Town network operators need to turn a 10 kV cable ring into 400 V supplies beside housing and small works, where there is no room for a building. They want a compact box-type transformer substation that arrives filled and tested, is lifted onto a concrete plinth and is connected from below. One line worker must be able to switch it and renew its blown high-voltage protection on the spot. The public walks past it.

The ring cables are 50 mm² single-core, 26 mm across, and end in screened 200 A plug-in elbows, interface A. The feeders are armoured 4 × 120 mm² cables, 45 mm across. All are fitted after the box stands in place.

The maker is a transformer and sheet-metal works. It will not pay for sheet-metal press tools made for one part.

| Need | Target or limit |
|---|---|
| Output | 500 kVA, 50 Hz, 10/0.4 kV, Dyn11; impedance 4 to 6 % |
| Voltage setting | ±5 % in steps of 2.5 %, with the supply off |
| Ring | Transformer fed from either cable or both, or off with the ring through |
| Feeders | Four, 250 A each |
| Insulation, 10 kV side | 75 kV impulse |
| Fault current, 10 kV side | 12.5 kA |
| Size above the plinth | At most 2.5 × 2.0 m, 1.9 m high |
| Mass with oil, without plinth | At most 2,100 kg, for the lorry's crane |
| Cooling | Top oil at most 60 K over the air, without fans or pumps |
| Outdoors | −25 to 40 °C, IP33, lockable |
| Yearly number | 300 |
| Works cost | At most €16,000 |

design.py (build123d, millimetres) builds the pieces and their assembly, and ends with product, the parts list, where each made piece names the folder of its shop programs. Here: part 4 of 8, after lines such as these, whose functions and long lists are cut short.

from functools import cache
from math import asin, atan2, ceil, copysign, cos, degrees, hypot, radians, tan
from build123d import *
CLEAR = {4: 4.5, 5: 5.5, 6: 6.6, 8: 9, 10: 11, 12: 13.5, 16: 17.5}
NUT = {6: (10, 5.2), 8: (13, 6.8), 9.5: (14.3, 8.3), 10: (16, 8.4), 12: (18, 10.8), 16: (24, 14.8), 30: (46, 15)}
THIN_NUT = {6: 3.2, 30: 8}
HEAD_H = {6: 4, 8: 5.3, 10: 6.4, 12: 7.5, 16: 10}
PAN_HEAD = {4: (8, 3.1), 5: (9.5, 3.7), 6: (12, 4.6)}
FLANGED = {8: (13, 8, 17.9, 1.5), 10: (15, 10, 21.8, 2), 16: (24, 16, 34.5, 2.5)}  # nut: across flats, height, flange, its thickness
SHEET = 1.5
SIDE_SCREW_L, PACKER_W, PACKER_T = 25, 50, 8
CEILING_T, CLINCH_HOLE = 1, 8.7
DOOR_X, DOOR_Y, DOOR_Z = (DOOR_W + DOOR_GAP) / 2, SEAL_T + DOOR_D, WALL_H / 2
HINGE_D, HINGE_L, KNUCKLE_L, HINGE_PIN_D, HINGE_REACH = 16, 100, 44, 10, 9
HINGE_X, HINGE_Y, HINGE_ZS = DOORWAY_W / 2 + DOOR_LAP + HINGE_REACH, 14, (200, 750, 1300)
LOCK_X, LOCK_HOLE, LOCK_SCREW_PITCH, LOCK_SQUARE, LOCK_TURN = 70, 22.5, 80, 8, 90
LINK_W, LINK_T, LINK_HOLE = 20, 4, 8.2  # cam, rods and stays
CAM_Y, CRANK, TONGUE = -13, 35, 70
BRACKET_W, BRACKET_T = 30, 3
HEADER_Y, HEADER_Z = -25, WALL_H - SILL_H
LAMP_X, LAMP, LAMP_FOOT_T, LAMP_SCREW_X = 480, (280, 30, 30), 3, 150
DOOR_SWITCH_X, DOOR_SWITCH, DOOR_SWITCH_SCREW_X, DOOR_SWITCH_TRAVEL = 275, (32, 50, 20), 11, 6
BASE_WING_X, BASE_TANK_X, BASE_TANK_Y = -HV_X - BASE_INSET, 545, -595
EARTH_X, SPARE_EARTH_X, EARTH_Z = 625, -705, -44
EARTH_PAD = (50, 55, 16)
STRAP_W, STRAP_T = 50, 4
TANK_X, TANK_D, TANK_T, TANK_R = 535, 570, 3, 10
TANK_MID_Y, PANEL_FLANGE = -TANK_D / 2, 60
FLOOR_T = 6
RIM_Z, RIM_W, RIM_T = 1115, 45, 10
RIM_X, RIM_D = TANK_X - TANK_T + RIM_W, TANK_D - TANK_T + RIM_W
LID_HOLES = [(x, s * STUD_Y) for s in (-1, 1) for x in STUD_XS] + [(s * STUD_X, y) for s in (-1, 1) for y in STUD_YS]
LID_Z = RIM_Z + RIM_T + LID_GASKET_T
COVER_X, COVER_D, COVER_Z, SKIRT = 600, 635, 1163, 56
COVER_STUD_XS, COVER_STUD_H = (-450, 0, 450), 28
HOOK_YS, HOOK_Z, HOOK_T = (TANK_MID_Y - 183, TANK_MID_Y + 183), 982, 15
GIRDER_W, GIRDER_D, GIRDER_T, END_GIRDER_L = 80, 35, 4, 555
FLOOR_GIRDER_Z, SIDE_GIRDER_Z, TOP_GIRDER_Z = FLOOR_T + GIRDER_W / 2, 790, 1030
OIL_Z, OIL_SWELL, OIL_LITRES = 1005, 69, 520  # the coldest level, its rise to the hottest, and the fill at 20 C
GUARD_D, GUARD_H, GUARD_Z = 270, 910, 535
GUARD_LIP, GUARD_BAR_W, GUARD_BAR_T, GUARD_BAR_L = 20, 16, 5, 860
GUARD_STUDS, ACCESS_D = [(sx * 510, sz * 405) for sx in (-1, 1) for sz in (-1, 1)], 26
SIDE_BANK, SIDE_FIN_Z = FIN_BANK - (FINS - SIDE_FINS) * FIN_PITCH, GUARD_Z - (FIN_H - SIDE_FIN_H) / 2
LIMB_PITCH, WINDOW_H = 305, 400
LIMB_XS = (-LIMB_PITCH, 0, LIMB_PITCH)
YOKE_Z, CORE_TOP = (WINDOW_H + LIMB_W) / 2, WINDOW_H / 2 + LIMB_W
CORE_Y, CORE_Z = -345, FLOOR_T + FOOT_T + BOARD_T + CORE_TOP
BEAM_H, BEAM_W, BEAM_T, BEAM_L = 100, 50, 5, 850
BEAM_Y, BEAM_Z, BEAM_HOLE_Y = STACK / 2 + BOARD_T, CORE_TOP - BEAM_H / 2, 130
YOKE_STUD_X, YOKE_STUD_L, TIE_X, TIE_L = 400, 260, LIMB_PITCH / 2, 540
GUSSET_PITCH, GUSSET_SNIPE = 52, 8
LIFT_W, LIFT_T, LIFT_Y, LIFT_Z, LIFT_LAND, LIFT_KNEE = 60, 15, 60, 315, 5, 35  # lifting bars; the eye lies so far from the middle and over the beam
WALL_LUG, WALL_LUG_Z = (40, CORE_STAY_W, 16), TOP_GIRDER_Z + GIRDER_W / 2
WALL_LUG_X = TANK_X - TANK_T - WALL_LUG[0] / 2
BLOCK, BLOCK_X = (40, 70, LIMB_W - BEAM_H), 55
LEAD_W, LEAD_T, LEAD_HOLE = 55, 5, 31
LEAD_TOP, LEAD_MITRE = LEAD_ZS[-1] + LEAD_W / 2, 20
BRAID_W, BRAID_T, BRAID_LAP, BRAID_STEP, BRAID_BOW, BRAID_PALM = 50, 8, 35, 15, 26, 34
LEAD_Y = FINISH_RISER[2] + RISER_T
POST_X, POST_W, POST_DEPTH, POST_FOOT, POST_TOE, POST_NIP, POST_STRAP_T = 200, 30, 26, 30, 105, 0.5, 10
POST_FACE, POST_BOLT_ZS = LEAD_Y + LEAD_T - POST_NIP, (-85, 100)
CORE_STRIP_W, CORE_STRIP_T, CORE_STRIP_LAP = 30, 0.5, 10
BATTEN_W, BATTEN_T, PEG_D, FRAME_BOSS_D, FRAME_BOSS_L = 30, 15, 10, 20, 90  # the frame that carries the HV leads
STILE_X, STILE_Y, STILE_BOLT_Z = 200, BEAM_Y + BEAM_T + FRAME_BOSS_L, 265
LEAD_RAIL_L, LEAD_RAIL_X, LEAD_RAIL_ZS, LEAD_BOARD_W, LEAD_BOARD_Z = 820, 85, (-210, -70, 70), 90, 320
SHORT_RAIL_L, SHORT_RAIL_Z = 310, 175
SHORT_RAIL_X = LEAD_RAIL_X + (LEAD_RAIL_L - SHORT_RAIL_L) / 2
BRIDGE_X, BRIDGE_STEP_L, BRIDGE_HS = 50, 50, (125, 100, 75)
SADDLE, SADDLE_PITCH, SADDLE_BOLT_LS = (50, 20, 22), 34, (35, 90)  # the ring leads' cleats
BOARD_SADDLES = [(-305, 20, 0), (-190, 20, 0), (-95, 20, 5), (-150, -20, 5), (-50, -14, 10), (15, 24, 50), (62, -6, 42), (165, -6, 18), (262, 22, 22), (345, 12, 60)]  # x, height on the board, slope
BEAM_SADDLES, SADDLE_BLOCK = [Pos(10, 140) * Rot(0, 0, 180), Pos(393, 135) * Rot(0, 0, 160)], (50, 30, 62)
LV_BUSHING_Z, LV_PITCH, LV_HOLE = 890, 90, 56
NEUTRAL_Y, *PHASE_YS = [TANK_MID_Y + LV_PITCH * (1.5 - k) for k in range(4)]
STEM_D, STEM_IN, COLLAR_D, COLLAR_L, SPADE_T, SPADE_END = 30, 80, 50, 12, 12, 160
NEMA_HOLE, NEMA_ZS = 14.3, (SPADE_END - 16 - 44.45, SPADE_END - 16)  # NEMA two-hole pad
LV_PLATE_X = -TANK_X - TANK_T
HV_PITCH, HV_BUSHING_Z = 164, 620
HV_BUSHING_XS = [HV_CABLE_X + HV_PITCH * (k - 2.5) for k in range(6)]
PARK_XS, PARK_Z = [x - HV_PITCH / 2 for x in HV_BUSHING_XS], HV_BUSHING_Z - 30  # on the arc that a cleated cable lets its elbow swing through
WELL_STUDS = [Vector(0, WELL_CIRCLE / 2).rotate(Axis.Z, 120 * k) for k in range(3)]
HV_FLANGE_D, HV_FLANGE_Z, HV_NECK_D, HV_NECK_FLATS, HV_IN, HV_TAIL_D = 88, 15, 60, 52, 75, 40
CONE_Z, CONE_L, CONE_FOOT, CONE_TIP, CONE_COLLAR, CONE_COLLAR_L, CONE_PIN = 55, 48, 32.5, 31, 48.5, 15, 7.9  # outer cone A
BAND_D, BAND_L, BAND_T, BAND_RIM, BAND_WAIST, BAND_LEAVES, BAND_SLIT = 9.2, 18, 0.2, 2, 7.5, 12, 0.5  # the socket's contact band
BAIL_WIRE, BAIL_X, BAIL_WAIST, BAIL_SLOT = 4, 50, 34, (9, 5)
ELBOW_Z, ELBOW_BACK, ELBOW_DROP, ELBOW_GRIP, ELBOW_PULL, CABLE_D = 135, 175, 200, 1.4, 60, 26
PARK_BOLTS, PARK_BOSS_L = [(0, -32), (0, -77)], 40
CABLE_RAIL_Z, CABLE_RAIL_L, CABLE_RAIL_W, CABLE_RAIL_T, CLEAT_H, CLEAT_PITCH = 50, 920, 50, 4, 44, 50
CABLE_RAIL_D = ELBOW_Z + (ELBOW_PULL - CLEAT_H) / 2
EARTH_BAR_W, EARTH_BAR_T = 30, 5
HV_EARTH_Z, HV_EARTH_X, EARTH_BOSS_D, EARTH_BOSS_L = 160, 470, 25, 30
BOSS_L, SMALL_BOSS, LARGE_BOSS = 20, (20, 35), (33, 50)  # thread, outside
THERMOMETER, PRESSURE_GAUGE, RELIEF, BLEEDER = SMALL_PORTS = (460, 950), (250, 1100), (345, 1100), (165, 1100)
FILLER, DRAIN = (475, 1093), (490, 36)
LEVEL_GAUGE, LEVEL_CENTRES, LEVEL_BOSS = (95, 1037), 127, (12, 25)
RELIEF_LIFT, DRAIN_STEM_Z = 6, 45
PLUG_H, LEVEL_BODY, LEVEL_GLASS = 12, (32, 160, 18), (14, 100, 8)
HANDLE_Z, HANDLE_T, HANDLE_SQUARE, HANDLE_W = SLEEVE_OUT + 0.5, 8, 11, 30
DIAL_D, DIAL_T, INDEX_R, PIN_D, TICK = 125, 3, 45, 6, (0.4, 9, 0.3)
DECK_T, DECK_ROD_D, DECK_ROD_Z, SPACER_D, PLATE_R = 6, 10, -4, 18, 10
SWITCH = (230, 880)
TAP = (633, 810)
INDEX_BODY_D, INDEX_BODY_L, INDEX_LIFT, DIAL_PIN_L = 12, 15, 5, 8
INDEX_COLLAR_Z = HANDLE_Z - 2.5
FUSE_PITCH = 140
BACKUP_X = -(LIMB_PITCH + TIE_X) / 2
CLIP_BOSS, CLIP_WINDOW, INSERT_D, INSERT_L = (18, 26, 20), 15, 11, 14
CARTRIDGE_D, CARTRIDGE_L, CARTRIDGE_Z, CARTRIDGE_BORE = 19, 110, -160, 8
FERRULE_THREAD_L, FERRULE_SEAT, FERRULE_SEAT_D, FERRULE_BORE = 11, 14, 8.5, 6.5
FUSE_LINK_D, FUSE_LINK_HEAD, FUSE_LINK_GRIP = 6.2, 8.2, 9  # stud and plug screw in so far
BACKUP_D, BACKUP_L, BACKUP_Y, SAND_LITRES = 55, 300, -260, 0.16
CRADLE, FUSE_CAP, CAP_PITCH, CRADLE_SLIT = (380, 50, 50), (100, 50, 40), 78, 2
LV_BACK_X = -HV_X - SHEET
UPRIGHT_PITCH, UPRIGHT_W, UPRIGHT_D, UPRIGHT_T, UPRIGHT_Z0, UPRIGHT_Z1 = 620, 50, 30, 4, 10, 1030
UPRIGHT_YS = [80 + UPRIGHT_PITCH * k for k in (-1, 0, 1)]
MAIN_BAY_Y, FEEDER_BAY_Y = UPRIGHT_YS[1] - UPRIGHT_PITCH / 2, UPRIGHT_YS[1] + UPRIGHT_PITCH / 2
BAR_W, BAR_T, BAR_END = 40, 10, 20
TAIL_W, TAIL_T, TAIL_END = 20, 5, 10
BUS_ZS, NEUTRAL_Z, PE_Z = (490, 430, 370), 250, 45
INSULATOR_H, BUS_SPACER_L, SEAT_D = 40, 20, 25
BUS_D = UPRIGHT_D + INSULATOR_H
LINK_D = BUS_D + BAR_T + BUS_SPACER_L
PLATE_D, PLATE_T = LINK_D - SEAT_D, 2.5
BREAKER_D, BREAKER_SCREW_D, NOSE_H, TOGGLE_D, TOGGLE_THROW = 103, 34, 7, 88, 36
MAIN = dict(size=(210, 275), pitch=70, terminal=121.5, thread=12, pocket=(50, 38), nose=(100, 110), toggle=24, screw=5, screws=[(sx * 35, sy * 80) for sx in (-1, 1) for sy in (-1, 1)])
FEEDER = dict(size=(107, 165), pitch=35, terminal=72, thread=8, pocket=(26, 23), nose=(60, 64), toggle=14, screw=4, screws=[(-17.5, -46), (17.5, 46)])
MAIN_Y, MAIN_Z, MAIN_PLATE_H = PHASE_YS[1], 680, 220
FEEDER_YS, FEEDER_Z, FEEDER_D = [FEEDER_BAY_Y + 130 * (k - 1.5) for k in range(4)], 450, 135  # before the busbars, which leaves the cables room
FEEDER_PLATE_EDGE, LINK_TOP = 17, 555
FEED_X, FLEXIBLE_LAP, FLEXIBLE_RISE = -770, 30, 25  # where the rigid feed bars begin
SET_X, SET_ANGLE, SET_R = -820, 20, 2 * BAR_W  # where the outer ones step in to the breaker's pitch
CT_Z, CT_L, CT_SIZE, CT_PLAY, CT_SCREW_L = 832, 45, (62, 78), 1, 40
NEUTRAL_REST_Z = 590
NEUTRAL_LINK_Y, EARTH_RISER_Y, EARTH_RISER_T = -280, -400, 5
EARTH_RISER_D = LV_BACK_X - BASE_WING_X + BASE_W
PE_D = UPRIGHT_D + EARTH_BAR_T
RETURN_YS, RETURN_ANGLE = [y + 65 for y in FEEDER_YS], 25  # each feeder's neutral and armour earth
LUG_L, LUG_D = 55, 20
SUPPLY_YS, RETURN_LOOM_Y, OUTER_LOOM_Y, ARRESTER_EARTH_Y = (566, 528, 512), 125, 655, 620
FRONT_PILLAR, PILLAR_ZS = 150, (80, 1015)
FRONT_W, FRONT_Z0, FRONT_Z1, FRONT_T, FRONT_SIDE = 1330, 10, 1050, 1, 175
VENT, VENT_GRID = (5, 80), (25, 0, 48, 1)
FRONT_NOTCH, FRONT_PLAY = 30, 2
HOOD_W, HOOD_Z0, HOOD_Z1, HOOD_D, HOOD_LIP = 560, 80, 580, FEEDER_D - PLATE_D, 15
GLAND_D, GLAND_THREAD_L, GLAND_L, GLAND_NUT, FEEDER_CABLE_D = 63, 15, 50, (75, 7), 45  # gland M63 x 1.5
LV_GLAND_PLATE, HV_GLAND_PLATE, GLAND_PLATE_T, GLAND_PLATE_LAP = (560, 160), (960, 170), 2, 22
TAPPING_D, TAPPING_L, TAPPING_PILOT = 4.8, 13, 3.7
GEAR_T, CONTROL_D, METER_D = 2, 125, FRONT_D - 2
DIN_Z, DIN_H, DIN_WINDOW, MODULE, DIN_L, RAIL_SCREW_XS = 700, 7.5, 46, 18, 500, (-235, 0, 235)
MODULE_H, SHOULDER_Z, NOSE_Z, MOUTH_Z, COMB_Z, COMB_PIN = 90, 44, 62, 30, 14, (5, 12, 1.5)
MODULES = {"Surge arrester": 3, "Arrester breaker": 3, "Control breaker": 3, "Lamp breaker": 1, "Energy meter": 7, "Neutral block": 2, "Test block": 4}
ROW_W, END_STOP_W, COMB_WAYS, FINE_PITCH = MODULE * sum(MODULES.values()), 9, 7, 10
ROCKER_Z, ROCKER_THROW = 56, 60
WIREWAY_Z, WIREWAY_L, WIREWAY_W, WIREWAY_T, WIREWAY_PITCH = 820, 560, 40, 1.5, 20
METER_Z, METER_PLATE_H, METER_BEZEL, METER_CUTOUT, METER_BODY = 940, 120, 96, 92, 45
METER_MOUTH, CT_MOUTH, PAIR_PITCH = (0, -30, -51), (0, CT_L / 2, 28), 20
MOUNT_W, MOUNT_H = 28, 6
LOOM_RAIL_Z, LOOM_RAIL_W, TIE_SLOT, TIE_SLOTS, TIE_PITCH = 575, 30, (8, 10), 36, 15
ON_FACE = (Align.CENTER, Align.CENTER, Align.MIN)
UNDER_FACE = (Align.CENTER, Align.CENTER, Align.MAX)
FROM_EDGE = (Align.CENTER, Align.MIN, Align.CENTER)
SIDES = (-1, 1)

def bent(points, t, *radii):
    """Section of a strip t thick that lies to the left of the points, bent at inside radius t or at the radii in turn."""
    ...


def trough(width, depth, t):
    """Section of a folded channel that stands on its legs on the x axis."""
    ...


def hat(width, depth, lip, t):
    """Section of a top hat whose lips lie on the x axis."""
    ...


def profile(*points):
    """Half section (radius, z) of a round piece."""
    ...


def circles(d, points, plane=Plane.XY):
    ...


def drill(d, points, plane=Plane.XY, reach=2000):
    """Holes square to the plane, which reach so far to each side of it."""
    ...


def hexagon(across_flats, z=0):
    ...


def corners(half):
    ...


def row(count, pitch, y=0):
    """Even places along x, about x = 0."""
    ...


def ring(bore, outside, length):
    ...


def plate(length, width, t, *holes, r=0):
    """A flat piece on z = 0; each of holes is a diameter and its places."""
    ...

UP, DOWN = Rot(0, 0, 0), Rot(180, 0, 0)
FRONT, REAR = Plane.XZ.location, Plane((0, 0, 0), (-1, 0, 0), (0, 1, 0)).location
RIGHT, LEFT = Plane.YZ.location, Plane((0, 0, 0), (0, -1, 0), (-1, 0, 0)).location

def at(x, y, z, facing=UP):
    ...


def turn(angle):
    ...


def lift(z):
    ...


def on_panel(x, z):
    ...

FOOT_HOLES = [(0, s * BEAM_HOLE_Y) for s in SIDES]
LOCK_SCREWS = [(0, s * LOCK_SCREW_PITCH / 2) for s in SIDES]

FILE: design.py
def make_loom_rail():
    """Between two uprights, over the busbars; the control wires are tied to the webs between its slots."""
    with BuildPart() as part:
        extrude(Plane.XZ * trough(UPRIGHT_PITCH - UPRIGHT_W, PLATE_D, BRACKET_T), LOOM_RAIL_W / 2, both=True)
        with GridLocations(TIE_PITCH, 0, TIE_SLOTS, 1):
            Box(*TIE_SLOT, PLATE_D, align=ON_FACE, mode=Mode.SUBTRACT)
    return part.part


def pole_y(y, kind, phase):
    return y + kind["pitch"] * (1 - phase)


def along_bus(ys):
    return [(UPRIGHT_YS[1] - y, 0) for y in ys]


def busbar(feed_y, tap_ys, control_y):
    holes = (CLEAR[8], along_bus(UPRIGHT_YS)), (CLEAR[12], along_bus([feed_y])), (8, along_bus(tap_ys)), (6, along_bus([control_y]))  # M8, M6
    return plate(2 * (UPRIGHT_PITCH + BAR_END), BAR_W, BAR_T, *holes)


def phase_busbar(k):
    return busbar(pole_y(MAIN_Y, MAIN, k), [pole_y(y, FEEDER, k) for y in FEEDER_YS], SUPPLY_YS[k])


def make_busbar_a():
    return phase_busbar(0)


def make_busbar_b():
    return phase_busbar(1)


def make_busbar_c():
    return phase_busbar(2)


def make_neutral_bar():
    return busbar(NEUTRAL_Y, [NEUTRAL_LINK_Y, *RETURN_YS], RETURN_LOOM_Y)


def make_lv_earth_bar():
    bolts = along_bus([*UPRIGHT_YS, NEUTRAL_LINK_Y, ARRESTER_EARTH_Y, RETURN_LOOM_Y, *RETURN_YS])
    return plate(2 * (UPRIGHT_PITCH + BAR_END), EARTH_BAR_W, EARTH_BAR_T, (CLEAR[8], bolts), (CLEAR[10], along_bus([EARTH_RISER_Y])))


def make_earth_spacer():
    return ring(CLEAR[10], EARTH_BAR_W, EARTH_RISER_D - PE_D)


def make_neutral_link():
    """The star point's one bond to earth."""
    span, rise, end = NEUTRAL_Z - PE_Z, BUS_D + BAR_T - PE_D, EARTH_BAR_W / 2
    jog = (span + EARTH_BAR_T) / 2
    with BuildPart() as part:
        extrude(Plane.YZ * bent([(-end, 0), (jog, 0), (jog, rise), (span + end, rise)], EARTH_BAR_T), end, both=True)
        drill(CLEAR[8], [(0, 0), (0, span)])
    return part.part


def feed_line(step, end_z):
    """Corners and radii of a bar's middle: from its flexible along -x out of the throat, sideways by step, then down past a hole at end_z."""
    z, first = BAR_T / 2, SET_X - LV_PLATE_X
    down, end = LV_BACK_X - LINK_D - LV_PLATE_X - z, end_z - LV_BUSHING_Z - SPADE_T / 2 - BAR_END
    sets = [(first, 0, z), (first - abs(step) / tan(radians(SET_ANGLE)), step, z)] if step else []
    return [(FEED_X - LV_PLATE_X, 0, z), *sets, (down, step, z), (down, step, end)], [SET_R + BAR_W / 2] * len(sets) + [BAR_T + z]


def feed_bar(step, end_z):
    (start, _, _), *sets, _, (down, _, end) = feed_line(step, end_z)[0]
    knee, back, mitre = down + 1.5 * BAR_T, down - BAR_T / 2, copysign(BAR_W / 2 * tan(radians(SET_ANGLE / 2)), step)
    edge = [(start, BAR_W / 2), *[(x + mitre, y + BAR_W / 2) for x, y, _ in sets], (knee, step + BAR_W / 2)]
    with BuildPart() as part:
        extrude(bent(edge, BAR_W, SET_R), BAR_T)
        extrude(Plane.XZ.offset(-step) * bent([(knee, BAR_T), (back, BAR_T), (back, end)], BAR_T), BAR_W / 2, both=True)
        drill(CLEAR[12], [(step, end + BAR_END)], Plane.YZ)
    return part.part


def phase_ends(k):
    return pole_y(MAIN_Y, MAIN, k) - PHASE_YS[k], MAIN_Z + MAIN["terminal"]


def make_feed_bar_a():
    return feed_bar(*phase_ends(0))


def make_feed_bar_b():
    return feed_bar(*phase_ends(1))


def make_feed_bar_c():
    return feed_bar(*phase_ends(2))


def make_neutral_feed():
    with BuildPart() as part:
        add(feed_bar(0, NEUTRAL_Z))
        drill(CLEAR[8], [(0, NEUTRAL_REST_Z - LV_BUSHING_Z - SPADE_T / 2)], Plane.YZ)
    return part.part


def link(reach, width, t, end, thread):
    """A straight bar from a hole at the origin to one at y = reach."""
    with BuildPart() as part:
        with Locations((0, reach / 2)):
            Box(width, abs(reach) + 2 * end, t, align=ON_FACE)
        drill(CLEAR[thread], [(0, 0), (0, reach)])
    return part.part


def dropper(k):
    return link(MAIN_Z - MAIN["terminal"] - BUS_ZS[k], BAR_W, BAR_T, BAR_END, MAIN["thread"])


def make_dropper_a():
    return dropper(0)


def make_dropper_b():
    return dropper(1)


def make_dropper_c():
    return dropper(2)


def link_middle(k):
    """Corners of a link's middle: up from its busbar, over the feeder plate and down to the breaker's upper terminal."""
    top, tip = LINK_TOP - TAIL_T / 2 - BUS_ZS[k], FEEDER_Z + FEEDER["terminal"] - TAIL_END - BUS_ZS[k]
    back, front = TAIL_T / 2, FEEDER_D - PLATE_D + TAIL_T / 2
    return [(0, -TAIL_END, back), (0, top, back), (0, top, front), (0, tip, front)]


@cache
def feeder_link(k):
    (_, start, back), (_, top, _), _, (_, tip, front) = link_middle(k)
    with BuildPart() as part:
        extrude(Plane.YZ * bent([(start, 0), (top + back, 0), (top + back, front + back), (tip, front + back)], TAIL_T), TAIL_W / 2, both=True)
        for y, z in ((0, back), (tip + TAIL_END, front)):
            drill(CLEAR[FEEDER["thread"]], [(0, y)], Plane.XY.offset(z), TAIL_T)
    return part.part


def make_feeder_link_a():
    return feeder_link(0)


def make_feeder_link_b():
    return feeder_link(1)


def make_feeder_link_c():
    return feeder_link(2)


def make_main_spacer():
    return ring(CLEAR[12], BAR_W, BUS_SPACER_L)


def make_feeder_spacer():
    return ring(CLEAR[8], TAIL_W, BUS_SPACER_L)


def make_inner_cover():
    """Keeps fingers off the bars; toggles, meters and the modular devices show through it."""
    x, middle = FRONT_W / 2, UPRIGHT_YS[1]
    with BuildPart() as part:
        across = Pos(0, FRONT_T - FRONT_SIDE) * trough(FRONT_W, FRONT_SIDE, FRONT_T)
        extrude(Plane.XZ.offset(-FRONT_Z0) * across, FRONT_Z0 - FRONT_Z1 + 2 * FRONT_T)
        over = bent([(FRONT_Z1, FRONT_T - FRONT_SIDE), (FRONT_Z1, FRONT_T), (FRONT_Z0, FRONT_T)], FRONT_T)
        extrude(Plane.YZ * over, x - 2 * FRONT_T, both=True)
        with BuildSketch():
            with Locations((middle - MAIN_Y, MAIN_Z)):
                Rectangle(*[side + FRONT_PLAY for side in MAIN["nose"]])
            with Locations((middle - FEEDER_BAY_Y, 0)):
                Rectangle(HOOD_W - 2 * FRONT_T, 2 * (HOOD_Z1 - FRONT_T))
            with Locations(*[(middle - y, METER_Z) for y in FEEDER_YS]):
                Rectangle(METER_BEZEL + FRONT_PLAY, METER_BEZEL + FRONT_PLAY)
            with Locations((middle - FEEDER_BAY_Y, DIN_Z)):
                Rectangle(ROW_W + FRONT_PLAY, DIN_WINDOW)
        extrude(amount=FRONT_T, mode=Mode.SUBTRACT)
        drill(CLEAR[6], [(middle - y, z) for y in UPRIGHT_YS for z in PILLAR_ZS])
        with BuildSketch(Plane.XZ.offset(-FRONT_Z1)):
            with Locations((0, -FRONT_SIDE / 2)), GridLocations(*VENT_GRID):
                Rectangle(*VENT)
            with Locations((middle - OUTER_LOOM_Y, FRONT_T - FRONT_SIDE)):  # passes the lamp's wires
                Circle(FRONT_NOTCH / 2)
        extrude(amount=FRONT_T, mode=Mode.SUBTRACT)
    return part.part

def make_feeder_hood():
    """Spot-welded on the inner cover, over the feeder breakers and their cables; the door stay swings under it."""
    with BuildPart() as part:
        extrude(Plane.XZ.offset(2 * FRONT_T - HOOD_Z1) * hat(HOOD_W, HOOD_D, HOOD_LIP, FRONT_T), HOOD_Z1 - HOOD_Z0 - 4 * FRONT_T)
        extrude(Plane.YZ * bent([(HOOD_Z1, 0), (HOOD_Z1, HOOD_D), (HOOD_Z0, HOOD_D), (HOOD_Z0, HOOD_LIP)], FRONT_T), HOOD_W / 2 - 2 * FRONT_T, both=True)
        with Locations(*[(FEEDER_BAY_Y - y, FEEDER_Z) for y in FEEDER_YS]):
            Box(*[side + FRONT_PLAY for side in FEEDER["nose"]], HOOD_D, align=ON_FACE, mode=Mode.SUBTRACT)
    return part.part


# Standard parts


@cache
def bolt(d, length):
    with BuildPart() as part:
        extrude(hexagon(NUT[d][0]), HEAD_H[d])
        Cylinder(d / 2, length, align=UNDER_FACE)
    return part.part


@cache
def nut(d, thin=False):
    with BuildPart() as part:
        extrude(hexagon(NUT[d][0]), THIN_NUT[d] if thin else NUT[d][1])
        Hole(d / 2)
    return part.part


@cache
def washer_bolt(d, length, washer):
    """A bolt with a captive washer, which lies on z = 0."""
    _, outside, t = washer
    with BuildPart() as part:
        add(lift(t) * bolt(d, length))
        Cylinder(outside / 2, t, align=ON_FACE)
    return part.part


@cache
def flange_nut(d):
    flats, height, flange, t = FLANGED[d]
    with BuildPart() as part:
        extrude(hexagon(flats), height)
        Cylinder(flange / 2, t, align=ON_FACE)
        Hole(d / 2)
    return part.part


@cache
def tapping_screw():
    r = TAPPING_D / 2
    with BuildPart() as part:
        revolve(profile((0, -TAPPING_L), (0.5, -TAPPING_L), (r, 3.8 - TAPPING_L), (r, 0), (4.55, 0), (4.55, 2.3), (3.05, 4), (0, 4)), Axis.Z)
    return part.part


@cache
def clinch_nut():
    with BuildPart() as part:
        revolve(profile((3, -0.9), (CLINCH_HOLE / 2, -0.9), (CLINCH_HOLE / 2, 0), (5.5, 0), (5.5, 4), (3, 4)), Axis.Z)
    return part.part


@cache
def pan_screw(d, length):
    head, height = PAN_HEAD[d]
    with BuildPart() as part:
        Cylinder(head / 2, height, align=ON_FACE)
        fillet(part.edges().sort_by(Axis.Z)[-1], height / 2)
        Cylinder(d / 2, length, align=UNDER_FACE)
    return part.part


@cache
def button_screw():
    with BuildPart() as part:
        revolve(profile((0, -SIDE_SCREW_L), (4, -SIDE_SCREW_L), (4, 0), (7, 0), (7, 0.7), (6.3, 1.8), (4.8, 3.3), (2.9, 4.4), (0, 4.4)), Axis.Z)
        extrude(hexagon(5, 1.8), 3, mode=Mode.SUBTRACT)
    return part.part


@cache
def shoulder_screw(length=4.5):
    with BuildPart() as part:
        revolve(profile((0, -6), (3, -6), (3, 0), (4, 0), (4, length), (6.5, length), (6.5, length + 4.5), (0, length + 4.5)), Axis.Z)
        extrude(hexagon(4, length + 1.5), 3, mode=Mode.SUBTRACT)
    return part.part


@cache
def stud(d, length):
    with BuildPart() as part:
        Cylinder(d / 2, length, align=ON_FACE)
    return part.part


@cache
def rod(d, length):
    with BuildPart() as part:
        Cylinder(d / 2, length, align=UNDER_FACE)
    return part.part


@cache
def o_ring(bore, cord):
    with BuildPart() as part:
        Torus((bore + cord) / 2, cord / 2)
    return part.part


@cache
def pillar(length, across_flats, thread):
    """Hexagon stand-off with an M8 stud below and a tapped top."""
    with BuildPart() as part:
        extrude(hexagon(across_flats), length)
        Cylinder(4, 10, align=UNDER_FACE)
        drill(thread, [(0, 0)], Plane.XY.offset(length), 14)
    return part.part


@cache
def grommet(hole, bore):
    r = hole / 2
    with BuildPart() as part:
        revolve(profile((bore / 2, -5), (r, -5), (r + 1.5, -GLAND_PLATE_T), (r, -GLAND_PLATE_T), (r, 0), (r + 4, 0), (r + 4, 3), (bore / 2, 3)), Axis.Z)
    return part.part


# Bought units


def hinge_barrel(reach):
    with BuildSketch() as section:
        Circle(HINGE_D / 2)
        Rectangle(HINGE_D / 2, reach, align=(Align.CENTER, Align.MAX))
    return section.sketch


@cache
def hinge_pin():
    with BuildPart() as part:
        extrude(hinge_barrel(HINGE_Y), HINGE_L / 2, both=True)
        Box(HINGE_L, HINGE_L, KNUCKLE_L + 0.2, mode=Mode.SUBTRACT)
        Cylinder(HINGE_PIN_D / 2 - 0.05, HINGE_L)
    return part.part


@cache
def hinge_socket():
    with BuildPart() as part:
        extrude(hinge_barrel(HINGE_REACH), KNUCKLE_L / 2, both=True)
        drill(HINGE_PIN_D, [(0, 0)])
    return part.part


@cache
def lock_case():
    """On the door's face, with the fixed half of the padlock eye."""
    with BuildPart() as part:
        with BuildSketch():
            RectangleRounded(36, 120, 8)
        extrude(amount=10)
        Cylinder(11, DOOR_Y - CAM_Y - LINK_T - 0.2, align=UNDER_FACE)
        with Locations((-10, -48, 10)):
            Box(4, 18, 26, align=ON_FACE)
        drill(8, [(-48, 27)], Plane.YZ)
        drill(14, [(0, 0)])
        drill(5, LOCK_SCREWS, reach=8)
    return part.part


@cache
def lock_handle():
    end = CAM_Y - DOOR_Y
    with BuildPart() as part:
        revolve(profile((0, end + LINK_T), (6.95, end + LINK_T), (6.95, 10), (14, 10), (14, 35), (0, 35)), Axis.Z)
        with BuildSketch(Plane.XY.offset(19)):
            SlotCenterPoint((0, -50), (0, 0), 16)
        extrude(amount=16)
        with Locations((0, 0, end)):
            Box(LOCK_SQUARE, LOCK_SQUARE, LINK_T, align=ON_FACE)
        drill(8, [(-48, 27)], Plane.YZ)
        drill(6, [(0, 0)], Plane.XY.offset(end), 14)
    return part.part


@cache
def elbow():
    """Screened rubber elbow A with its pin and pulling eye; it is stretched over the cone."""
    tip = CONE_Z + CONE_L
    with BuildPart() as part:
        socket = [(0, tip - 32), (CONE_PIN / 2, tip - 32), (CONE_PIN / 2, tip), ((CONE_TIP - ELBOW_GRIP) / 2, tip), ((CONE_FOOT - ELBOW_GRIP) / 2, CONE_Z)]
        revolve(profile(*socket, (29, CONE_Z), (29, 160), (18, ELBOW_BACK), (0, ELBOW_BACK)), Axis.Z)
        leg = profile((0, 0), (23, 0), (23, 130), (17, ELBOW_DROP), (0, ELBOW_DROP))
        revolve(lift(ELBOW_Z) * FRONT * leg, Axis((0, 0, ELBOW_Z), (0, 1, 0)))
        with Locations(lift(184) * RIGHT):
            Torus(14, 4)
    return part.part


@cache
def elbow_bail():
    """Spring wire through the elbow's eye; it bears on the elbow's back, and its hooks spring out under the bushing's clamp."""
    hook, back = HV_FLANGE_Z - BAIL_WIRE / 2, ELBOW_BACK + BAIL_WIRE / 2 - 0.5
    half = [(BAIL_X + 11, 0, hook), (BAIL_X, 0, hook), (BAIL_X, 0, hook + 11), (BAIL_WAIST, 0, PARK_BOSS_L), (BAIL_WAIST, 0, back)]
    with BuildPart() as part:
        with BuildLine() as wire:
            FilletPolyline(*half, *[(-x, y, z) for x, y, z in half[::-1]], radius=BAIL_WIRE)
        with BuildSketch(Plane(wire.wire() @ 0, z_dir=wire.wire() % 0)):
            Circle(BAIL_WIRE / 2)
        sweep(path=wire.wire())
    return part.part


@cache
def flexible():
    """Copper foils, press-welded at both palms; the arch between them keeps the bars' movement off the porcelain."""
    start, palm, lap = BAR_END - NEMA_ZS[0], -SPADE_END - 6, FEED_X - LV_PLATE_X
    path = [(lap - FLEXIBLE_LAP, BAR_T), (lap + 8, BAR_T), ((lap + palm) / 2, FLEXIBLE_RISE), (palm, 0), (start, 0)]
    with BuildPart() as part:
        extrude(Plane.XZ * bent(path, BAR_T), BAR_W / 2, both=True)
        drill(CLEAR[12], [(-z, 0) for z in NEMA_ZS])
    return part.part


@cache
def braid():
    """Pressed solid at both ends; the bow between them gives way in every direction, so the core can't load the porcelain."""
    end = LEAD_TOP - LV_BUSHING_Z
    heel = end + BRAID_T
    path = [(0, BRAID_W / 2), (0, -BRAID_PALM), (BRAID_BOW, (heel - BRAID_PALM) / 2), (BRAID_STEP, heel), (BRAID_STEP, end - BRAID_LAP)]
    with BuildPart() as part:
        extrude(Plane.XZ * bent(path, BRAID_T), BRAID_W / 2, both=True)
        drill(LEAD_HOLE, [(0, 0)], Plane.YZ)
    return part.part


@cache
def contact_band():
    """A split cage of leaf springs, drawn free: the elbow's pin spreads its waist."""
    r, waist, end = BAND_D / 2, BAND_WAIST / 2 + BAND_T, BAND_L / 2
    half = [(r, end), (r, end - BAND_RIM), (waist, BAND_RIM / 2)]
    outside = half + [(x, -z) for x, z in half[::-1]]
    with BuildPart() as part:
        revolve(profile(*outside, *[(x - BAND_T, z) for x, z in outside[::-1]]), Axis.Z)
        with PolarLocations(r, BAND_LEAVES):
            Box(r, BAND_SLIT, BAND_L - 2 * BAND_RIM, mode=Mode.SUBTRACT)
        with Locations((r, 0)):
            Box(r, BAND_SLIT, BAND_L, mode=Mode.SUBTRACT)
    return part.part


@cache
def cable_cleat():
    with BuildPart() as part:
        Box(72, 40, CLEAT_H, align=ON_FACE)
        drill(CABLE_D, [(0, CLEAT_H / 2)], Plane.XZ)
        drill(CLEAR[8], [(s * CLEAT_PITCH / 2, 0) for s in SIDES])
    return part.part


@cache
def fuse_link():
    """Its head is clamped on the upper ferrule's seat."""
    seat, end = CARTRIDGE_L / 2 - FERRULE_SEAT, CARTRIDGE_L / 2 - FUSE_LINK_GRIP
    with BuildPart() as part:
        revolve(profile((0, -end), (FUSE_LINK_D / 2, -end), (FUSE_LINK_D / 2, seat), (FUSE_LINK_HEAD / 2, seat), (FUSE_LINK_HEAD / 2, end), (0, end)), Axis.Z)
    return part.part


@cache
def terminal_insert():
    with BuildPart() as part:
        Cylinder(INSERT_D / 2, INSERT_L, align=UNDER_FACE)
        Hole(4)
    return part.part


def plug(thread, across_flats):
    """The screwed end of a fitting: its hexagon seats on the boss."""
    with BuildPart() as part:
        Cylinder(thread / 2, 16, align=UNDER_FACE)
        extrude(hexagon(across_flats), PLUG_H)
    return part.part


def scale_and_hand(pivot, radius, ticks, reading):
    with Locations(*[pivot * turn(a) * Pos(0, radius) for a in ticks]):
        Box(1, radius / 6, TICK[2], align=UNDER_FACE, mode=Mode.SUBTRACT)
    with Locations(pivot * turn(reading)):
        Box(1.5, 0.85 * radius, 1, align=(Align.CENTER, Align.MIN, Align.MIN))
        Cylinder(3, 1, align=ON_FACE)


def dial_gauge(d, probe):
    with BuildPart() as part:
        add(plug(SMALL_BOSS[0], 27))
        revolve(profile((0, -probe), (5, -probe), (5, 24), (d / 2, 24), (d / 2, 52), (d / 2 - 4, 52), (d / 2 - 4, 49), (0, 49)), Axis.Z)
        scale_and_hand(lift(49), d / 2 - 9, range(-135, 136, 27), 10)
    return part.part


def level_gauge():
    """A column behind glass, fed through both of its hollow bolts, with ticks from the coldest level to the hottest."""
    width, _, depth = LEVEL_BODY
    with BuildPart() as part:
        add(plate(*LEVEL_BODY, (LEVEL_BOSS[0] + 0.5, [(0, s * LEVEL_CENTRES / 2) for s in SIDES]), r=PLATE_R))
        with Locations(lift(depth)):
            Box(*LEVEL_GLASS, align=UNDER_FACE, mode=Mode.SUBTRACT)
            with Locations(*[((width + LEVEL_GLASS[0]) / 4, OIL_Z + OIL_SWELL * k / 4 - LEVEL_GAUGE[1]) for k in range(5)]):
                Box(6, 1, TICK[2], align=UNDER_FACE, mode=Mode.SUBTRACT)
    return part.part


def vacuum_valve():
    """Lets dried air into the gas room when the tank cools after it was vented hot."""
    with BuildPart() as part:
        add(plug(SMALL_BOSS[0], 27))
        revolve(profile((0, 0), (12, 0), (12, 35), (25, 35), (25, 100), (0, 100)), Axis.Z)
        fillet(part.edges().sort_by(Axis.Z)[-1], 4)
        drill(10, [(0, 0)], reach=16)
        drill(4, corners(10), Plane.XY.offset(100), 3)
    return part.part


def relief_body():
    with BuildPart() as part:
        add(plug(SMALL_BOSS[0], 27))
        Cylinder(12, 45, align=ON_FACE)
        revolve(profile((0, -16), (5, -16), (5, 20), (8, 20), (8, 24 + RELIEF_LIFT), (3, 24 + RELIEF_LIFT), (3, 45), (0, 45)), Axis.Z, mode=Mode.SUBTRACT)
        drill(5, [(0, 23)], Plane.XZ)
    return part.part


def relief_poppet():
    with BuildPart() as part:
        revolve(profile((0, 20), (7.95, 20), (7.95, 24), (2.95, 24), (2.95, 52), (0, 52)), Axis.Z)
        with Locations(lift(64) * RIGHT):
            Torus(13, 2)
    return part.part


def drain_body():
    with BuildPart() as part:
        add(plug(LARGE_BOSS[0], 41))
        Cylinder(20, 80, align=ON_FACE)
        with Locations(lift(DRAIN_STEM_Z) * REAR):
            Cylinder(10, 30, align=ON_FACE)
            Cylinder(5, 30, align=ON_FACE, mode=Mode.SUBTRACT)
            Sphere(16, mode=Mode.SUBTRACT)
        drill(20, [(0, 0)])
    return part.part


def drain_lever():
    """Ball, stem and lever, shut."""
    with BuildPart() as part:
        Sphere(15.95)
        Cylinder(4.95, 34, align=ON_FACE)
        with BuildSketch(Plane.XY.offset(30.2)):
            SlotCenterPoint((40, 0), (0, 0), 18)
        extrude(amount=4)
        drill(20, [(0, 0)], Plane.YZ)
    return part.part


def index_body():
    with BuildPart() as part:
        top = HANDLE_Z + HANDLE_T
        extrude(circles(INDEX_BODY_D, [(0, 0)], Plane.XY.offset(top)), -INDEX_BODY_L)
        extrude(hexagon(17, top), 6)
        drill(PIN_D, [(0, 0)])
        drill(8.5, [(0, 0)], Plane.XY.offset(INDEX_COLLAR_Z + INDEX_LIFT / 2), 2 + INDEX_LIFT / 2)
    return part.part


def index_pin():
    r, knob = PIN_D / 2 - 0.03, HANDLE_Z + HANDLE_T + 6
    low, high = INDEX_COLLAR_Z - 2, INDEX_COLLAR_Z + 2
    with BuildPart() as part:
        revolve(profile((0, 0.3), (r, 0.3), (r, low), (4.2, low), (4.2, high), (r, high), (r, knob), (8, knob), (8, knob + 10), (12.5, knob + 14), (12.5, knob + 19), (0, knob + 19)), Axis.Z)
    return part.part


def terminals(kind):
    return [(k * kind["pitch"], s * kind["terminal"]) for s in (1, -1) for k in (-1, 0, 1)]


def breaker_case(kind):
    width, height = kind["size"]
    with BuildPart() as part:
        Box(width, height, BREAKER_D, align=ON_FACE)
        Box(*kind["nose"], BREAKER_D + NOSE_H, align=ON_FACE)
        with Locations((0, 0, SEAT_D)), GridLocations(kind["pitch"], height - kind["pocket"][1], 3, 2):
            Box(*kind["pocket"], BREAKER_D, align=ON_FACE, mode=Mode.SUBTRACT)
        drill(kind["thread"], terminals(kind), Plane.XY.offset(SEAT_D), 20)
        drill(CLEAR[kind["screw"]], kind["screws"])
        drill(11, kind["screws"], Plane.XY.offset(BREAKER_D), BREAKER_D - BREAKER_SCREW_D)
        with Locations(*[lift(TOGGLE_D) * Rot(a * TOGGLE_THROW / 2, 0, 0) for a in (-1, 0, 1)]):
            Box(kind["toggle"] + 0.2, 10, 50, align=ON_FACE, mode=Mode.SUBTRACT)
        drill(16, [(0, TOGGLE_D)], Plane.YZ, kind["toggle"] / 2 + 5.1)
    return part.part


def breaker_toggle(kind):
    with BuildPart() as part:
        Box(kind["toggle"], 10, 50, align=ON_FACE)
        extrude(circles(15.9, [(0, 0)], Plane.YZ), kind["toggle"] / 2 + 5, both=True)
    return part.part


def screw_terminals(count, pitch, y, z, face):
    """Wire mouths at height z in the side at y, and the wells of their screws in the face at height face."""
    drill(6, row(count, pitch, z), Plane.XZ.offset(-y), 2)
    drill(6, row(count, pitch, y - copysign(8, y)), Plane.XY.offset(face), 3)


@cache
def current_transformer():
    """Its M4 screw presses the bar against the back of the window."""
    with BuildPart() as part:
        with BuildSketch(Plane.XZ):
            RectangleRounded(*CT_SIZE, 8)
            Rectangle(BAR_W + CT_PLAY, BAR_T + CT_PLAY, mode=Mode.SUBTRACT)
        extrude(amount=CT_L / 2, both=True)
        Cylinder(2, CT_SIZE[1], align=ON_FACE, mode=Mode.SUBTRACT)
        screw_terminals(2, PAIR_PITCH, *CT_MOUTH[1:], CT_SIZE[1] / 2)
    return part.part


@cache
def panel_meter():
    case, (_, mouth_y, mouth_z) = METER_CUTOUT / 2 - 0.2, METER_MOUTH
    back = 2 * mouth_z + METER_BODY
    with BuildPart() as part:
        Box(METER_BEZEL, METER_BEZEL, 6, align=ON_FACE)
        Box(2 * case, 2 * case, METER_BODY, align=UNDER_FACE)
        with BuildSketch(*[Plane.XZ.offset(s * 36) for s in SIDES]):  # snap clips
            Polygon((0, -GEAR_T - 2.5), (case, -GEAR_T - 2.5), (case + 0.8, -GEAR_T), (0, -GEAR_T), align=None)
            mirror(about=Plane.YZ)
        extrude(amount=4, both=True)
        with Locations((0, 0, 6)):
            Box(84, 84, 1.5, align=UNDER_FACE, mode=Mode.SUBTRACT)
        scale_and_hand(Pos(30, -30, 4.5), 62, range(0, 91, 10), 50)
        with Locations((0, mouth_y)):
            Box(2 * PAIR_PITCH, PAIR_PITCH, -back, align=(Align.CENTER, Align.MIN, Align.MAX))
        screw_terminals(2, PAIR_PITCH, mouth_y, mouth_z, back)
    return part.part


def din_rail():
    """Top hat 35 x 7.5."""
    with BuildPart() as part:
        with BuildSketch(Plane.YZ):
            Polygon((0, 0), (13.5, 0), (13.5, DIN_H - 1), (17.5, DIN_H - 1), (17.5, DIN_H), (12.5, DIN_H), (12.5, 1), (0, 1), align=None)
            mirror(about=Plane.YZ)
        extrude(amount=DIN_L / 2, both=True)
        drill(CLEAR[4], [(x, 0) for x in RAIL_SCREW_XS])
    return part.part


def rail_body(width, height, *outline):
    """On a DIN foot, whose floor is z = 0; outline is half of its front."""
    with BuildPart() as part:
        with BuildSketch(Plane.YZ):
            Polygon((0, 0), (17.6, 0), (17.6, -1.1), (16.4, -1.1), (17.6, -5), (height / 2, -5), *outline, align=None)
            mirror(about=Plane.YZ)
        extrude(amount=width / 2 - 0.1, both=True)
    return part.part


def modular_device(name, above, below, pitch=MODULE):
    """With so many terminals above and below."""
    y = MODULE_H / 2
    with BuildPart() as part:
        add(rail_body(MODULES[name] * MODULE, MODULE_H, (y, SHOULDER_Z), (y / 2, SHOULDER_Z), (y / 2, NOSE_Z), (0, NOSE_Z)))
        screw_terminals(above, pitch, y, MOUTH_Z, SHOULDER_Z)
        if below:
            screw_terminals(below, pitch, -y, MOUTH_Z, SHOULDER_Z)
    return part.part


def rocker_width(name):
    return MODULES[name] * MODULE - 10


def miniature_breaker(name):
    poles, width = MODULES[name], rocker_width(name)
    with BuildPart() as part:
        add(modular_device(name, poles, poles))
        with Locations(lift(COMB_Z)), Locations(*row(poles, MODULE, -MODULE_H / 2)):  # comb terminals
            Box(COMB_PIN[0] + 2, COMB_PIN[1] + 2, COMB_PIN[2], align=FROM_EDGE, mode=Mode.SUBTRACT)
        with Locations(*[lift(ROCKER_Z) * Rot(a * ROCKER_THROW / 2, 0, 0) for a in (-1, 0, 1)]):
            Box(width + 0.2, 4, 16, align=ON_FACE, mode=Mode.SUBTRACT)
        drill(8, [(0, ROCKER_Z)], Plane.YZ, width / 2 + 2.1)
    return part.part


def miniature_toggle(name):
    with BuildPart() as part:
        Box(rocker_width(name), 4, 16, align=ON_FACE)
        extrude(circles(7.9, [(0, 0)], Plane.YZ), rocker_width(name) / 2 + 2, both=True)
    return part.part


def comb():
    """Insulated three-phase bar with a pin for each pole."""
    with BuildPart() as part:
        Box(COMB_WAYS * MODULE - 2, 15, 14, align=(Align.CENTER, Align.MAX, Align.CENTER))
        with Locations(*row(COMB_WAYS, MODULE)):
            Box(*COMB_PIN, align=FROM_EDGE)
    return part.part


def wireway():
    r, t = WIREWAY_W / 2, WIREWAY_T
    top = WIREWAY_W - t
    with BuildPart() as part:
        with BuildSketch(Plane.YZ):
            Polygon((0, 0), (r, 0), (r, top - 2), (r + 0.6, top - 2), (r, top), (r - t, top), (r - t, t), (0, t), align=None)
            mirror(about=Plane.YZ)
        extrude(amount=WIREWAY_L / 2, both=True)
        with Locations(lift(8)), Locations(*row(WIREWAY_L // WIREWAY_PITCH, WIREWAY_PITCH)):
            Box(WIREWAY_PITCH / 2, 2 * WIREWAY_W, WIREWAY_W, align=ON_FACE, mode=Mode.SUBTRACT)
        drill(CLEAR[4], [(x, 0) for x in RAIL_SCREW_XS])
    return part.part


def wireway_lid():
    r, top = WIREWAY_W / 2, WIREWAY_W - WIREWAY_T
    with BuildPart() as part:
        with BuildSketch(Plane.YZ):
            hook = [(r + 0.7, top), (r + 0.7, top - 2), (r + 0.1, top - 2), (r + 0.7, top - 4), (r + 2, top - 4)]
            Polygon((0, top), *hook, (r + 2, WIREWAY_W), (0, WIREWAY_W), align=None)
            mirror(about=Plane.YZ)
        extrude(amount=WIREWAY_L / 2, both=True)
    return part.part


@cache
def tie_mount():
    """The loom runs along y, and its tie passes under the bridge."""
    with BuildPart() as part:
        Box(MOUNT_W, MOUNT_W, 2, align=ON_FACE)
        Box(6, 12, MOUNT_H, align=ON_FACE)
        with Locations(lift(2)):
            Box(6, 6, 2.5, align=ON_FACE, mode=Mode.SUBTRACT)
    return part.part


@cache
def cable_lug():
    """Narrow palm for M8 on z = 0; the barrel for 120 mm2 points to -y."""
    r, neck = LUG_D / 2, 24
    with BuildPart() as part:
        with BuildSketch():
            SlotCenterPoint((0, -TAIL_END), (0, 0), LUG_D)
        extrude(amount=TAIL_T)
        barrel = profile((0, neck - 8), (r - 4, neck - 8), (r, neck), (r, LUG_L), (0, LUG_L))
        revolve(lift(r + 0.1) * FRONT * barrel, Axis((0, 0, r + 0.1), (0, 1, 0)))
        Hole(4.2)
    return part.part


@cache
def gland():
    with BuildPart() as part:
        revolve(profile((0, -GLAND_THREAD_L), (GLAND_D / 2, -GLAND_THREAD_L), (GLAND_D / 2, GLAND_L - 6), (26, GLAND_L), (0, GLAND_L)), Axis.Z)
        extrude(hexagon(70), 8)
        extrude(hexagon(68, 20), 20)
        Hole(FEEDER_CABLE_D / 2)
    return part.part


@cache
def gland_nut():
    with BuildPart() as part:
        extrude(hexagon(GLAND_NUT[0]), GLAND_NUT[1])
        Hole(GLAND_D / 2)
    return part.part


def lamp():
    with BuildPart() as part:
        Box(*LAMP, align=ON_FACE)
        fillet(part.edges().filter_by(Axis.X).group_by(Axis.Z)[-1], 12)
        Box(2 * (LAMP_SCREW_X + 8), 20, LAMP_FOOT_T, align=ON_FACE)
        drill(CLEAR[4], row(2, 2 * LAMP_SCREW_X))
    return part.part


def door_switch():
    axis = Plane(Pos(0, DOOR_SWITCH[1] / 2, DOOR_SWITCH[2] / 2) * REAR)
    with BuildPart() as part:
        Box(*DOOR_SWITCH, align=ON_FACE)
        drill(CLEAR[4], row(2, 2 * DOOR_SWITCH_SCREW_X))
        drill(8, [(0, 0)], axis, 10)
        extrude(circles(12, [(0, 0)], axis.offset(-10)), -3 - DOOR_SWITCH_TRAVEL - 2, mode=Mode.SUBTRACT)
    return part.part


def door_plunger():
    """From the switch's face to the door's skin, pressed in."""
    tip, collar = DOOR_Y - SHEET - HEADER_Y - DOOR_SWITCH[1] / 2, -10 - DOOR_SWITCH_TRAVEL
    with BuildPart() as part:
        revolve(profile((0, collar - 3), (5.95, collar - 3), (5.95, collar), (3.95, collar), (3.95, tip - 3.95), (0, tip - 3.95)), Axis.Z)
        with Locations(lift(tip - 3.95)):
            Sphere(3.95)
    return part.part


# The names of the copies, and the words of the product

COUNT = {}


def copies(name, piece, places):
    COUNT[name] = len(places)
    return [place * piece for place in places]


def every(*names):
    return [f"{name}-{k + 1}" for name in names for k in range(COUNT.get(name, 1))]


def share(k, among, *names):
    """The copies that belong to the k-th of so many like units."""
    return [copy for name in names for n in [len(every(name)) // among] for copy in every(name)[k * n : (k + 1) * n]]


def join(kind, these, those):
    """Joins these in equal runs to those."""
    return [[copy, those[k * len(those) // len(these)], kind] for k, copy in enumerate(these)]


def put(these, way=None, travel=60):
    return {"put": these, "from": list(way), "travel": travel} if way else {"put": these}


def one_by_one(these, way, travel=60):
    return [put([copy], way, travel) for copy in these]


def group(name, *steps):
    return {"group": name, "steps": list(steps)}


def made(material, finish, *names, **more):
    return {name: {"folder": name.lower().replace(" ", "_"), "material": material, "finish": finish, **more} for name in names}


def standard(size, *names):
    return {name: {"bought": size} for name in names}


def unit(name, material, finish, grams, *threads):
    return {"bought": name, "material": material, "finish": finish, "grams": grams, "threads": list(threads)}


def thread(male, d, pitch, z0, z1, x=0, y=0):
    return {"male": male, "d": d, "pitch": pitch, "from": [x, y, z0], "to": [x, y, z1]}


def point(place):
    return [round(v, 3) for v in place.position]


def heading(place, axis=(0, 0, 1)):
    return [round(v, 6) for v in (place * Pos(axis)).position - place.position]


def joint(name, kind, on, place, travel=None, **more):
    """A joint about or along the place's z, which moves the body of the same name."""
    return {"name": name, "type": kind, "on": on, "moves": name, "at": point(place), "axis": heading(place), **({"range": travel} if travel else {}), **more}


def wire_end(copy, by, place, **more):
    """The wires leave along the place's y. Pins count along its x, and a ring's stud is its z."""
    across = (0, 0, 1) if by.startswith("ring") else (1, 0, 0)
    return {"on": copy, "by": by, "at": point(place), "out": heading(place, (0, 1, 0)), "row": heading(place, across), **more}


def hold(place, **by):
    """The wires pass along the place's y."""
    return {**by, "at": point(place), "along": heading(place, (0, 1, 0))}


def harness(name, after, ends, runs, wires, holds=None, **more):
    return {"name": name, "after": after, "ends": ends, "holds": holds or {}, "runs": runs, "wires": wires, **more}


def run(*via, **more):
    """Ends, holds, free lengths and the places that the fitter leads it through."""
    return {"via": [point(v) if isinstance(v, Location) else v for v in via], **more}


def single_wire(name, after, net, size, amps, first, via, last, holds=None, **more):
    return harness(name, after, {"a": first, "b": last}, [run("a", *via, "b", **more)], [[net, "a.1", "b.1", size, amps]], holds)


if __name__ == "__main__":
    # Tank
    rim = at(0, -RIM_D / 2, RIM_Z)
    lid = at(0, -RIM_D / 2, LID_Z)
    lid_holes = [lid * Pos(p) for p in LID_HOLES]
    fins = at(0, -TANK_D, GUARD_Z)
    side_fins = at(-TANK_X, TANK_MID_Y, SIDE_FIN_Z, turn(90))
    end_girders = [at(s * (TANK_X - TANK_T), -END_GIRDER_L / 2, z, way) for s, way, zs in ((-1, RIGHT, (FLOOR_GIRDER_Z, SIDE_GIRDER_Z, TOP_GIRDER_Z)), (1, LEFT, [TOP_GIRDER_Z])) for z in zs]
    guard_studs = [fins * FRONT * Pos(*p, GUARD_BAR_T) for p in GUARD_STUDS]
    cover_studs = [on_panel(x, COVER_Z + COVER_STUD_H) for x in COVER_STUD_XS]
    hooks = [at(s * TANK_X, y, HOOK_Z, turn(90 - 90 * s)) for s in SIDES for y in HOOK_YS]
    throat = at(-TANK_X, TANK_MID_Y, LV_BUSHING_Z, LEFT)
    earth_pads = [at(EARTH_X, 0, EARTH_Z, FRONT), at(SPARE_EARTH_X, BASE_TANK_Y, EARTH_Z, FRONT)]
    earth_seat = earth_pads[0] * lift(EARTH_PAD[2] + STRAP_T)
    earth_bosses = [on_panel(s * HV_EARTH_X, HV_EARTH_Z) for s in SIDES]
    cleats = [on_panel(x, CABLE_RAIL_Z) * lift(CABLE_RAIL_D) for x in HV_BUSHING_XS]
    level = on_panel(*LEVEL_GAUGE) * lift(BOSS_L)
    relief, drain = on_panel(*RELIEF) * lift(BOSS_L), on_panel(*DRAIN) * lift(BOSS_L)
    drain_stem = drain * lift(DRAIN_STEM_Z) * REAR

    # Core and coils: lower before upper, HV side before LV side
    core = at(0, CORE_Y, CORE_Z)
    faces = [core, core * turn(180)]
    coils = [core * Pos(x, 0) for x in LIMB_XS]
    phase_gaps = [core * Pos(s * LIMB_PITCH / 2, 0) * RIGHT for s in SIDES]
    beams = [face * Pos(0, BEAM_Y, s * BEAM_Z) for s in SIDES for face in faces]
    yoke_seats = [beam * Pos(s * YOKE_STUD_X, BEAM_T) * REAR for beam in beams for s in SIDES]
    ties = [face * Pos(s * TIE_X, BEAM_HOLE_Y) for face in faces for s in SIDES]
    tie_seats = [tie * end * lift(CORE_TOP - BEAM_H + BEAM_T) for end in (DOWN, UP) for tie in ties]
    blocks = [c * end * Pos(sx * BLOCK_X, sy * (BEAM_Y + BLOCK[1] / 2), WINDOW_H / 2) for end in (DOWN, UP) for c in coils for sx, sy in corners(1)]
    feet = [at(s * LIMB_PITCH, CORE_Y, FLOOR_T) for s in SIDES]
    gussets = [beam * Pos(sx * TIE_X + s * GUSSET_PITCH / 2, BEAM_T) * RIGHT for beam in beams for sx, s in corners(1)]
    core_ends = [face * lift(CORE_TOP + LIFT_Z) for face in faces]
    eyes = [end * Pos(BEAM_L / 2, s * LIFT_Y) * RIGHT for end in core_ends for s in SIDES]
    wall_lugs = [face * Pos(WALL_LUG_X, 0, WALL_LUG_Z - CORE_Z) for face in faces]
    cradle = core * Pos(BACKUP_X, BEAM_HOLE_Y, CORE_TOP + CRADLE[2])
    posts = [faces[1] * Pos(s * POST_X, 0, CORE_TOP) for s in SIDES]
    straps = [post * Pos(0, LEAD_Y + LEAD_T, POST_BOLT_ZS[0]) * REAR for post in posts]
    strap_seats = [post * Pos(0, LEAD_Y + LEAD_T + POST_STRAP_T, z) * REAR for post in posts for z in POST_BOLT_ZS]
    strap_backs = [post * Pos(0, POST_FACE - POST_DEPTH, z) * FRONT for post in posts for z in POST_BOLT_ZS]
    post_seats = [post * Pos(0, BEAM_HOLE_Y, POST_FOOT) for post in posts]
    strip_seat = faces[1] * Pos(LIMB_PITCH, BEAM_HOLE_Y, CORE_TOP + CORE_STRIP_T)
    cradle_seats = [cradle * Pos(s * (LIMB_PITCH - TIE_X) / 2, 0, -CRADLE_SLIT / 2) for s in SIDES]
    caps = [cradle * Pos(k * FUSE_PITCH, 0) for k in (-1, 0, 1)]
    backups = [at(BACKUP_X + k * FUSE_PITCH, BACKUP_Y, CORE_Z + CORE_TOP + CRADLE[2], REAR) for k in (-1, 0, 1)]
    backup_ends = [b * end for b in backups for end in (Rot(0, 180, 0), UP)]
    stiles = [core * Pos(s * STILE_X, STILE_Y) * REAR for s in SIDES]
    stile_seats = [stile * Pos(0, s * STILE_BOLT_Z) for s in SIDES for stile in stiles]
    battens = [core * Pos(LEAD_RAIL_X, STILE_Y + BATTEN_T, z) * REAR for z in (*LEAD_RAIL_ZS, LEAD_BOARD_Z)]
    battens.append(core * Pos(SHORT_RAIL_X, STILE_Y + BATTEN_T, SHORT_RAIL_Z) * REAR)
    laps = [(k, n) for k in range(2) for n in range(4 + k)]  # stile and batten
    batten_copies = [f"Lead rail-{n + 1}" for n in range(len(LEAD_RAIL_ZS))] + every("Lead board", "Short lead rail")
    bridge = core * Pos(BRIDGE_X, 0, CORE_TOP)

    post_seats += [bridge * Pos(*p, POST_FOOT) for p in FOOT_HOLES]
    saddle_blocks = [core * lift(CORE_TOP) * saddle for saddle in BEAM_SADDLES]
    board_saddles = [battens[3] * Pos(LEAD_RAIL_X - x, rise, BATTEN_T) * turn(90 - slope) for x, rise, slope in BOARD_SADDLES]
    saddles = board_saddles + [block * lift(SADDLE_BLOCK[2]) for block in saddle_blocks]
    block_holes = [block * Pos(p) for block in saddle_blocks for p in row(2, SADDLE_PITCH)]

    # Bushings, switches and bayonets
    hv_bushings = [on_panel(x, HV_BUSHING_Z) for x in HV_BUSHING_XS]
    well_studs = [b * Pos(p) for b in hv_bushings for p in WELL_STUDS]
    stands = [on_panel(x, PARK_Z) for x in PARK_XS]
    stand_bosses = [stand * Pos(p) for stand in stands for p in PARK_BOLTS]
    lv_bushings = [at(LV_PLATE_X, y, LV_BUSHING_Z, LEFT) for y in (*PHASE_YS, NEUTRAL_Y)]
    switch, tap = on_panel(*SWITCH), on_panel(*TAP)
    rotaries = [switch, tap]
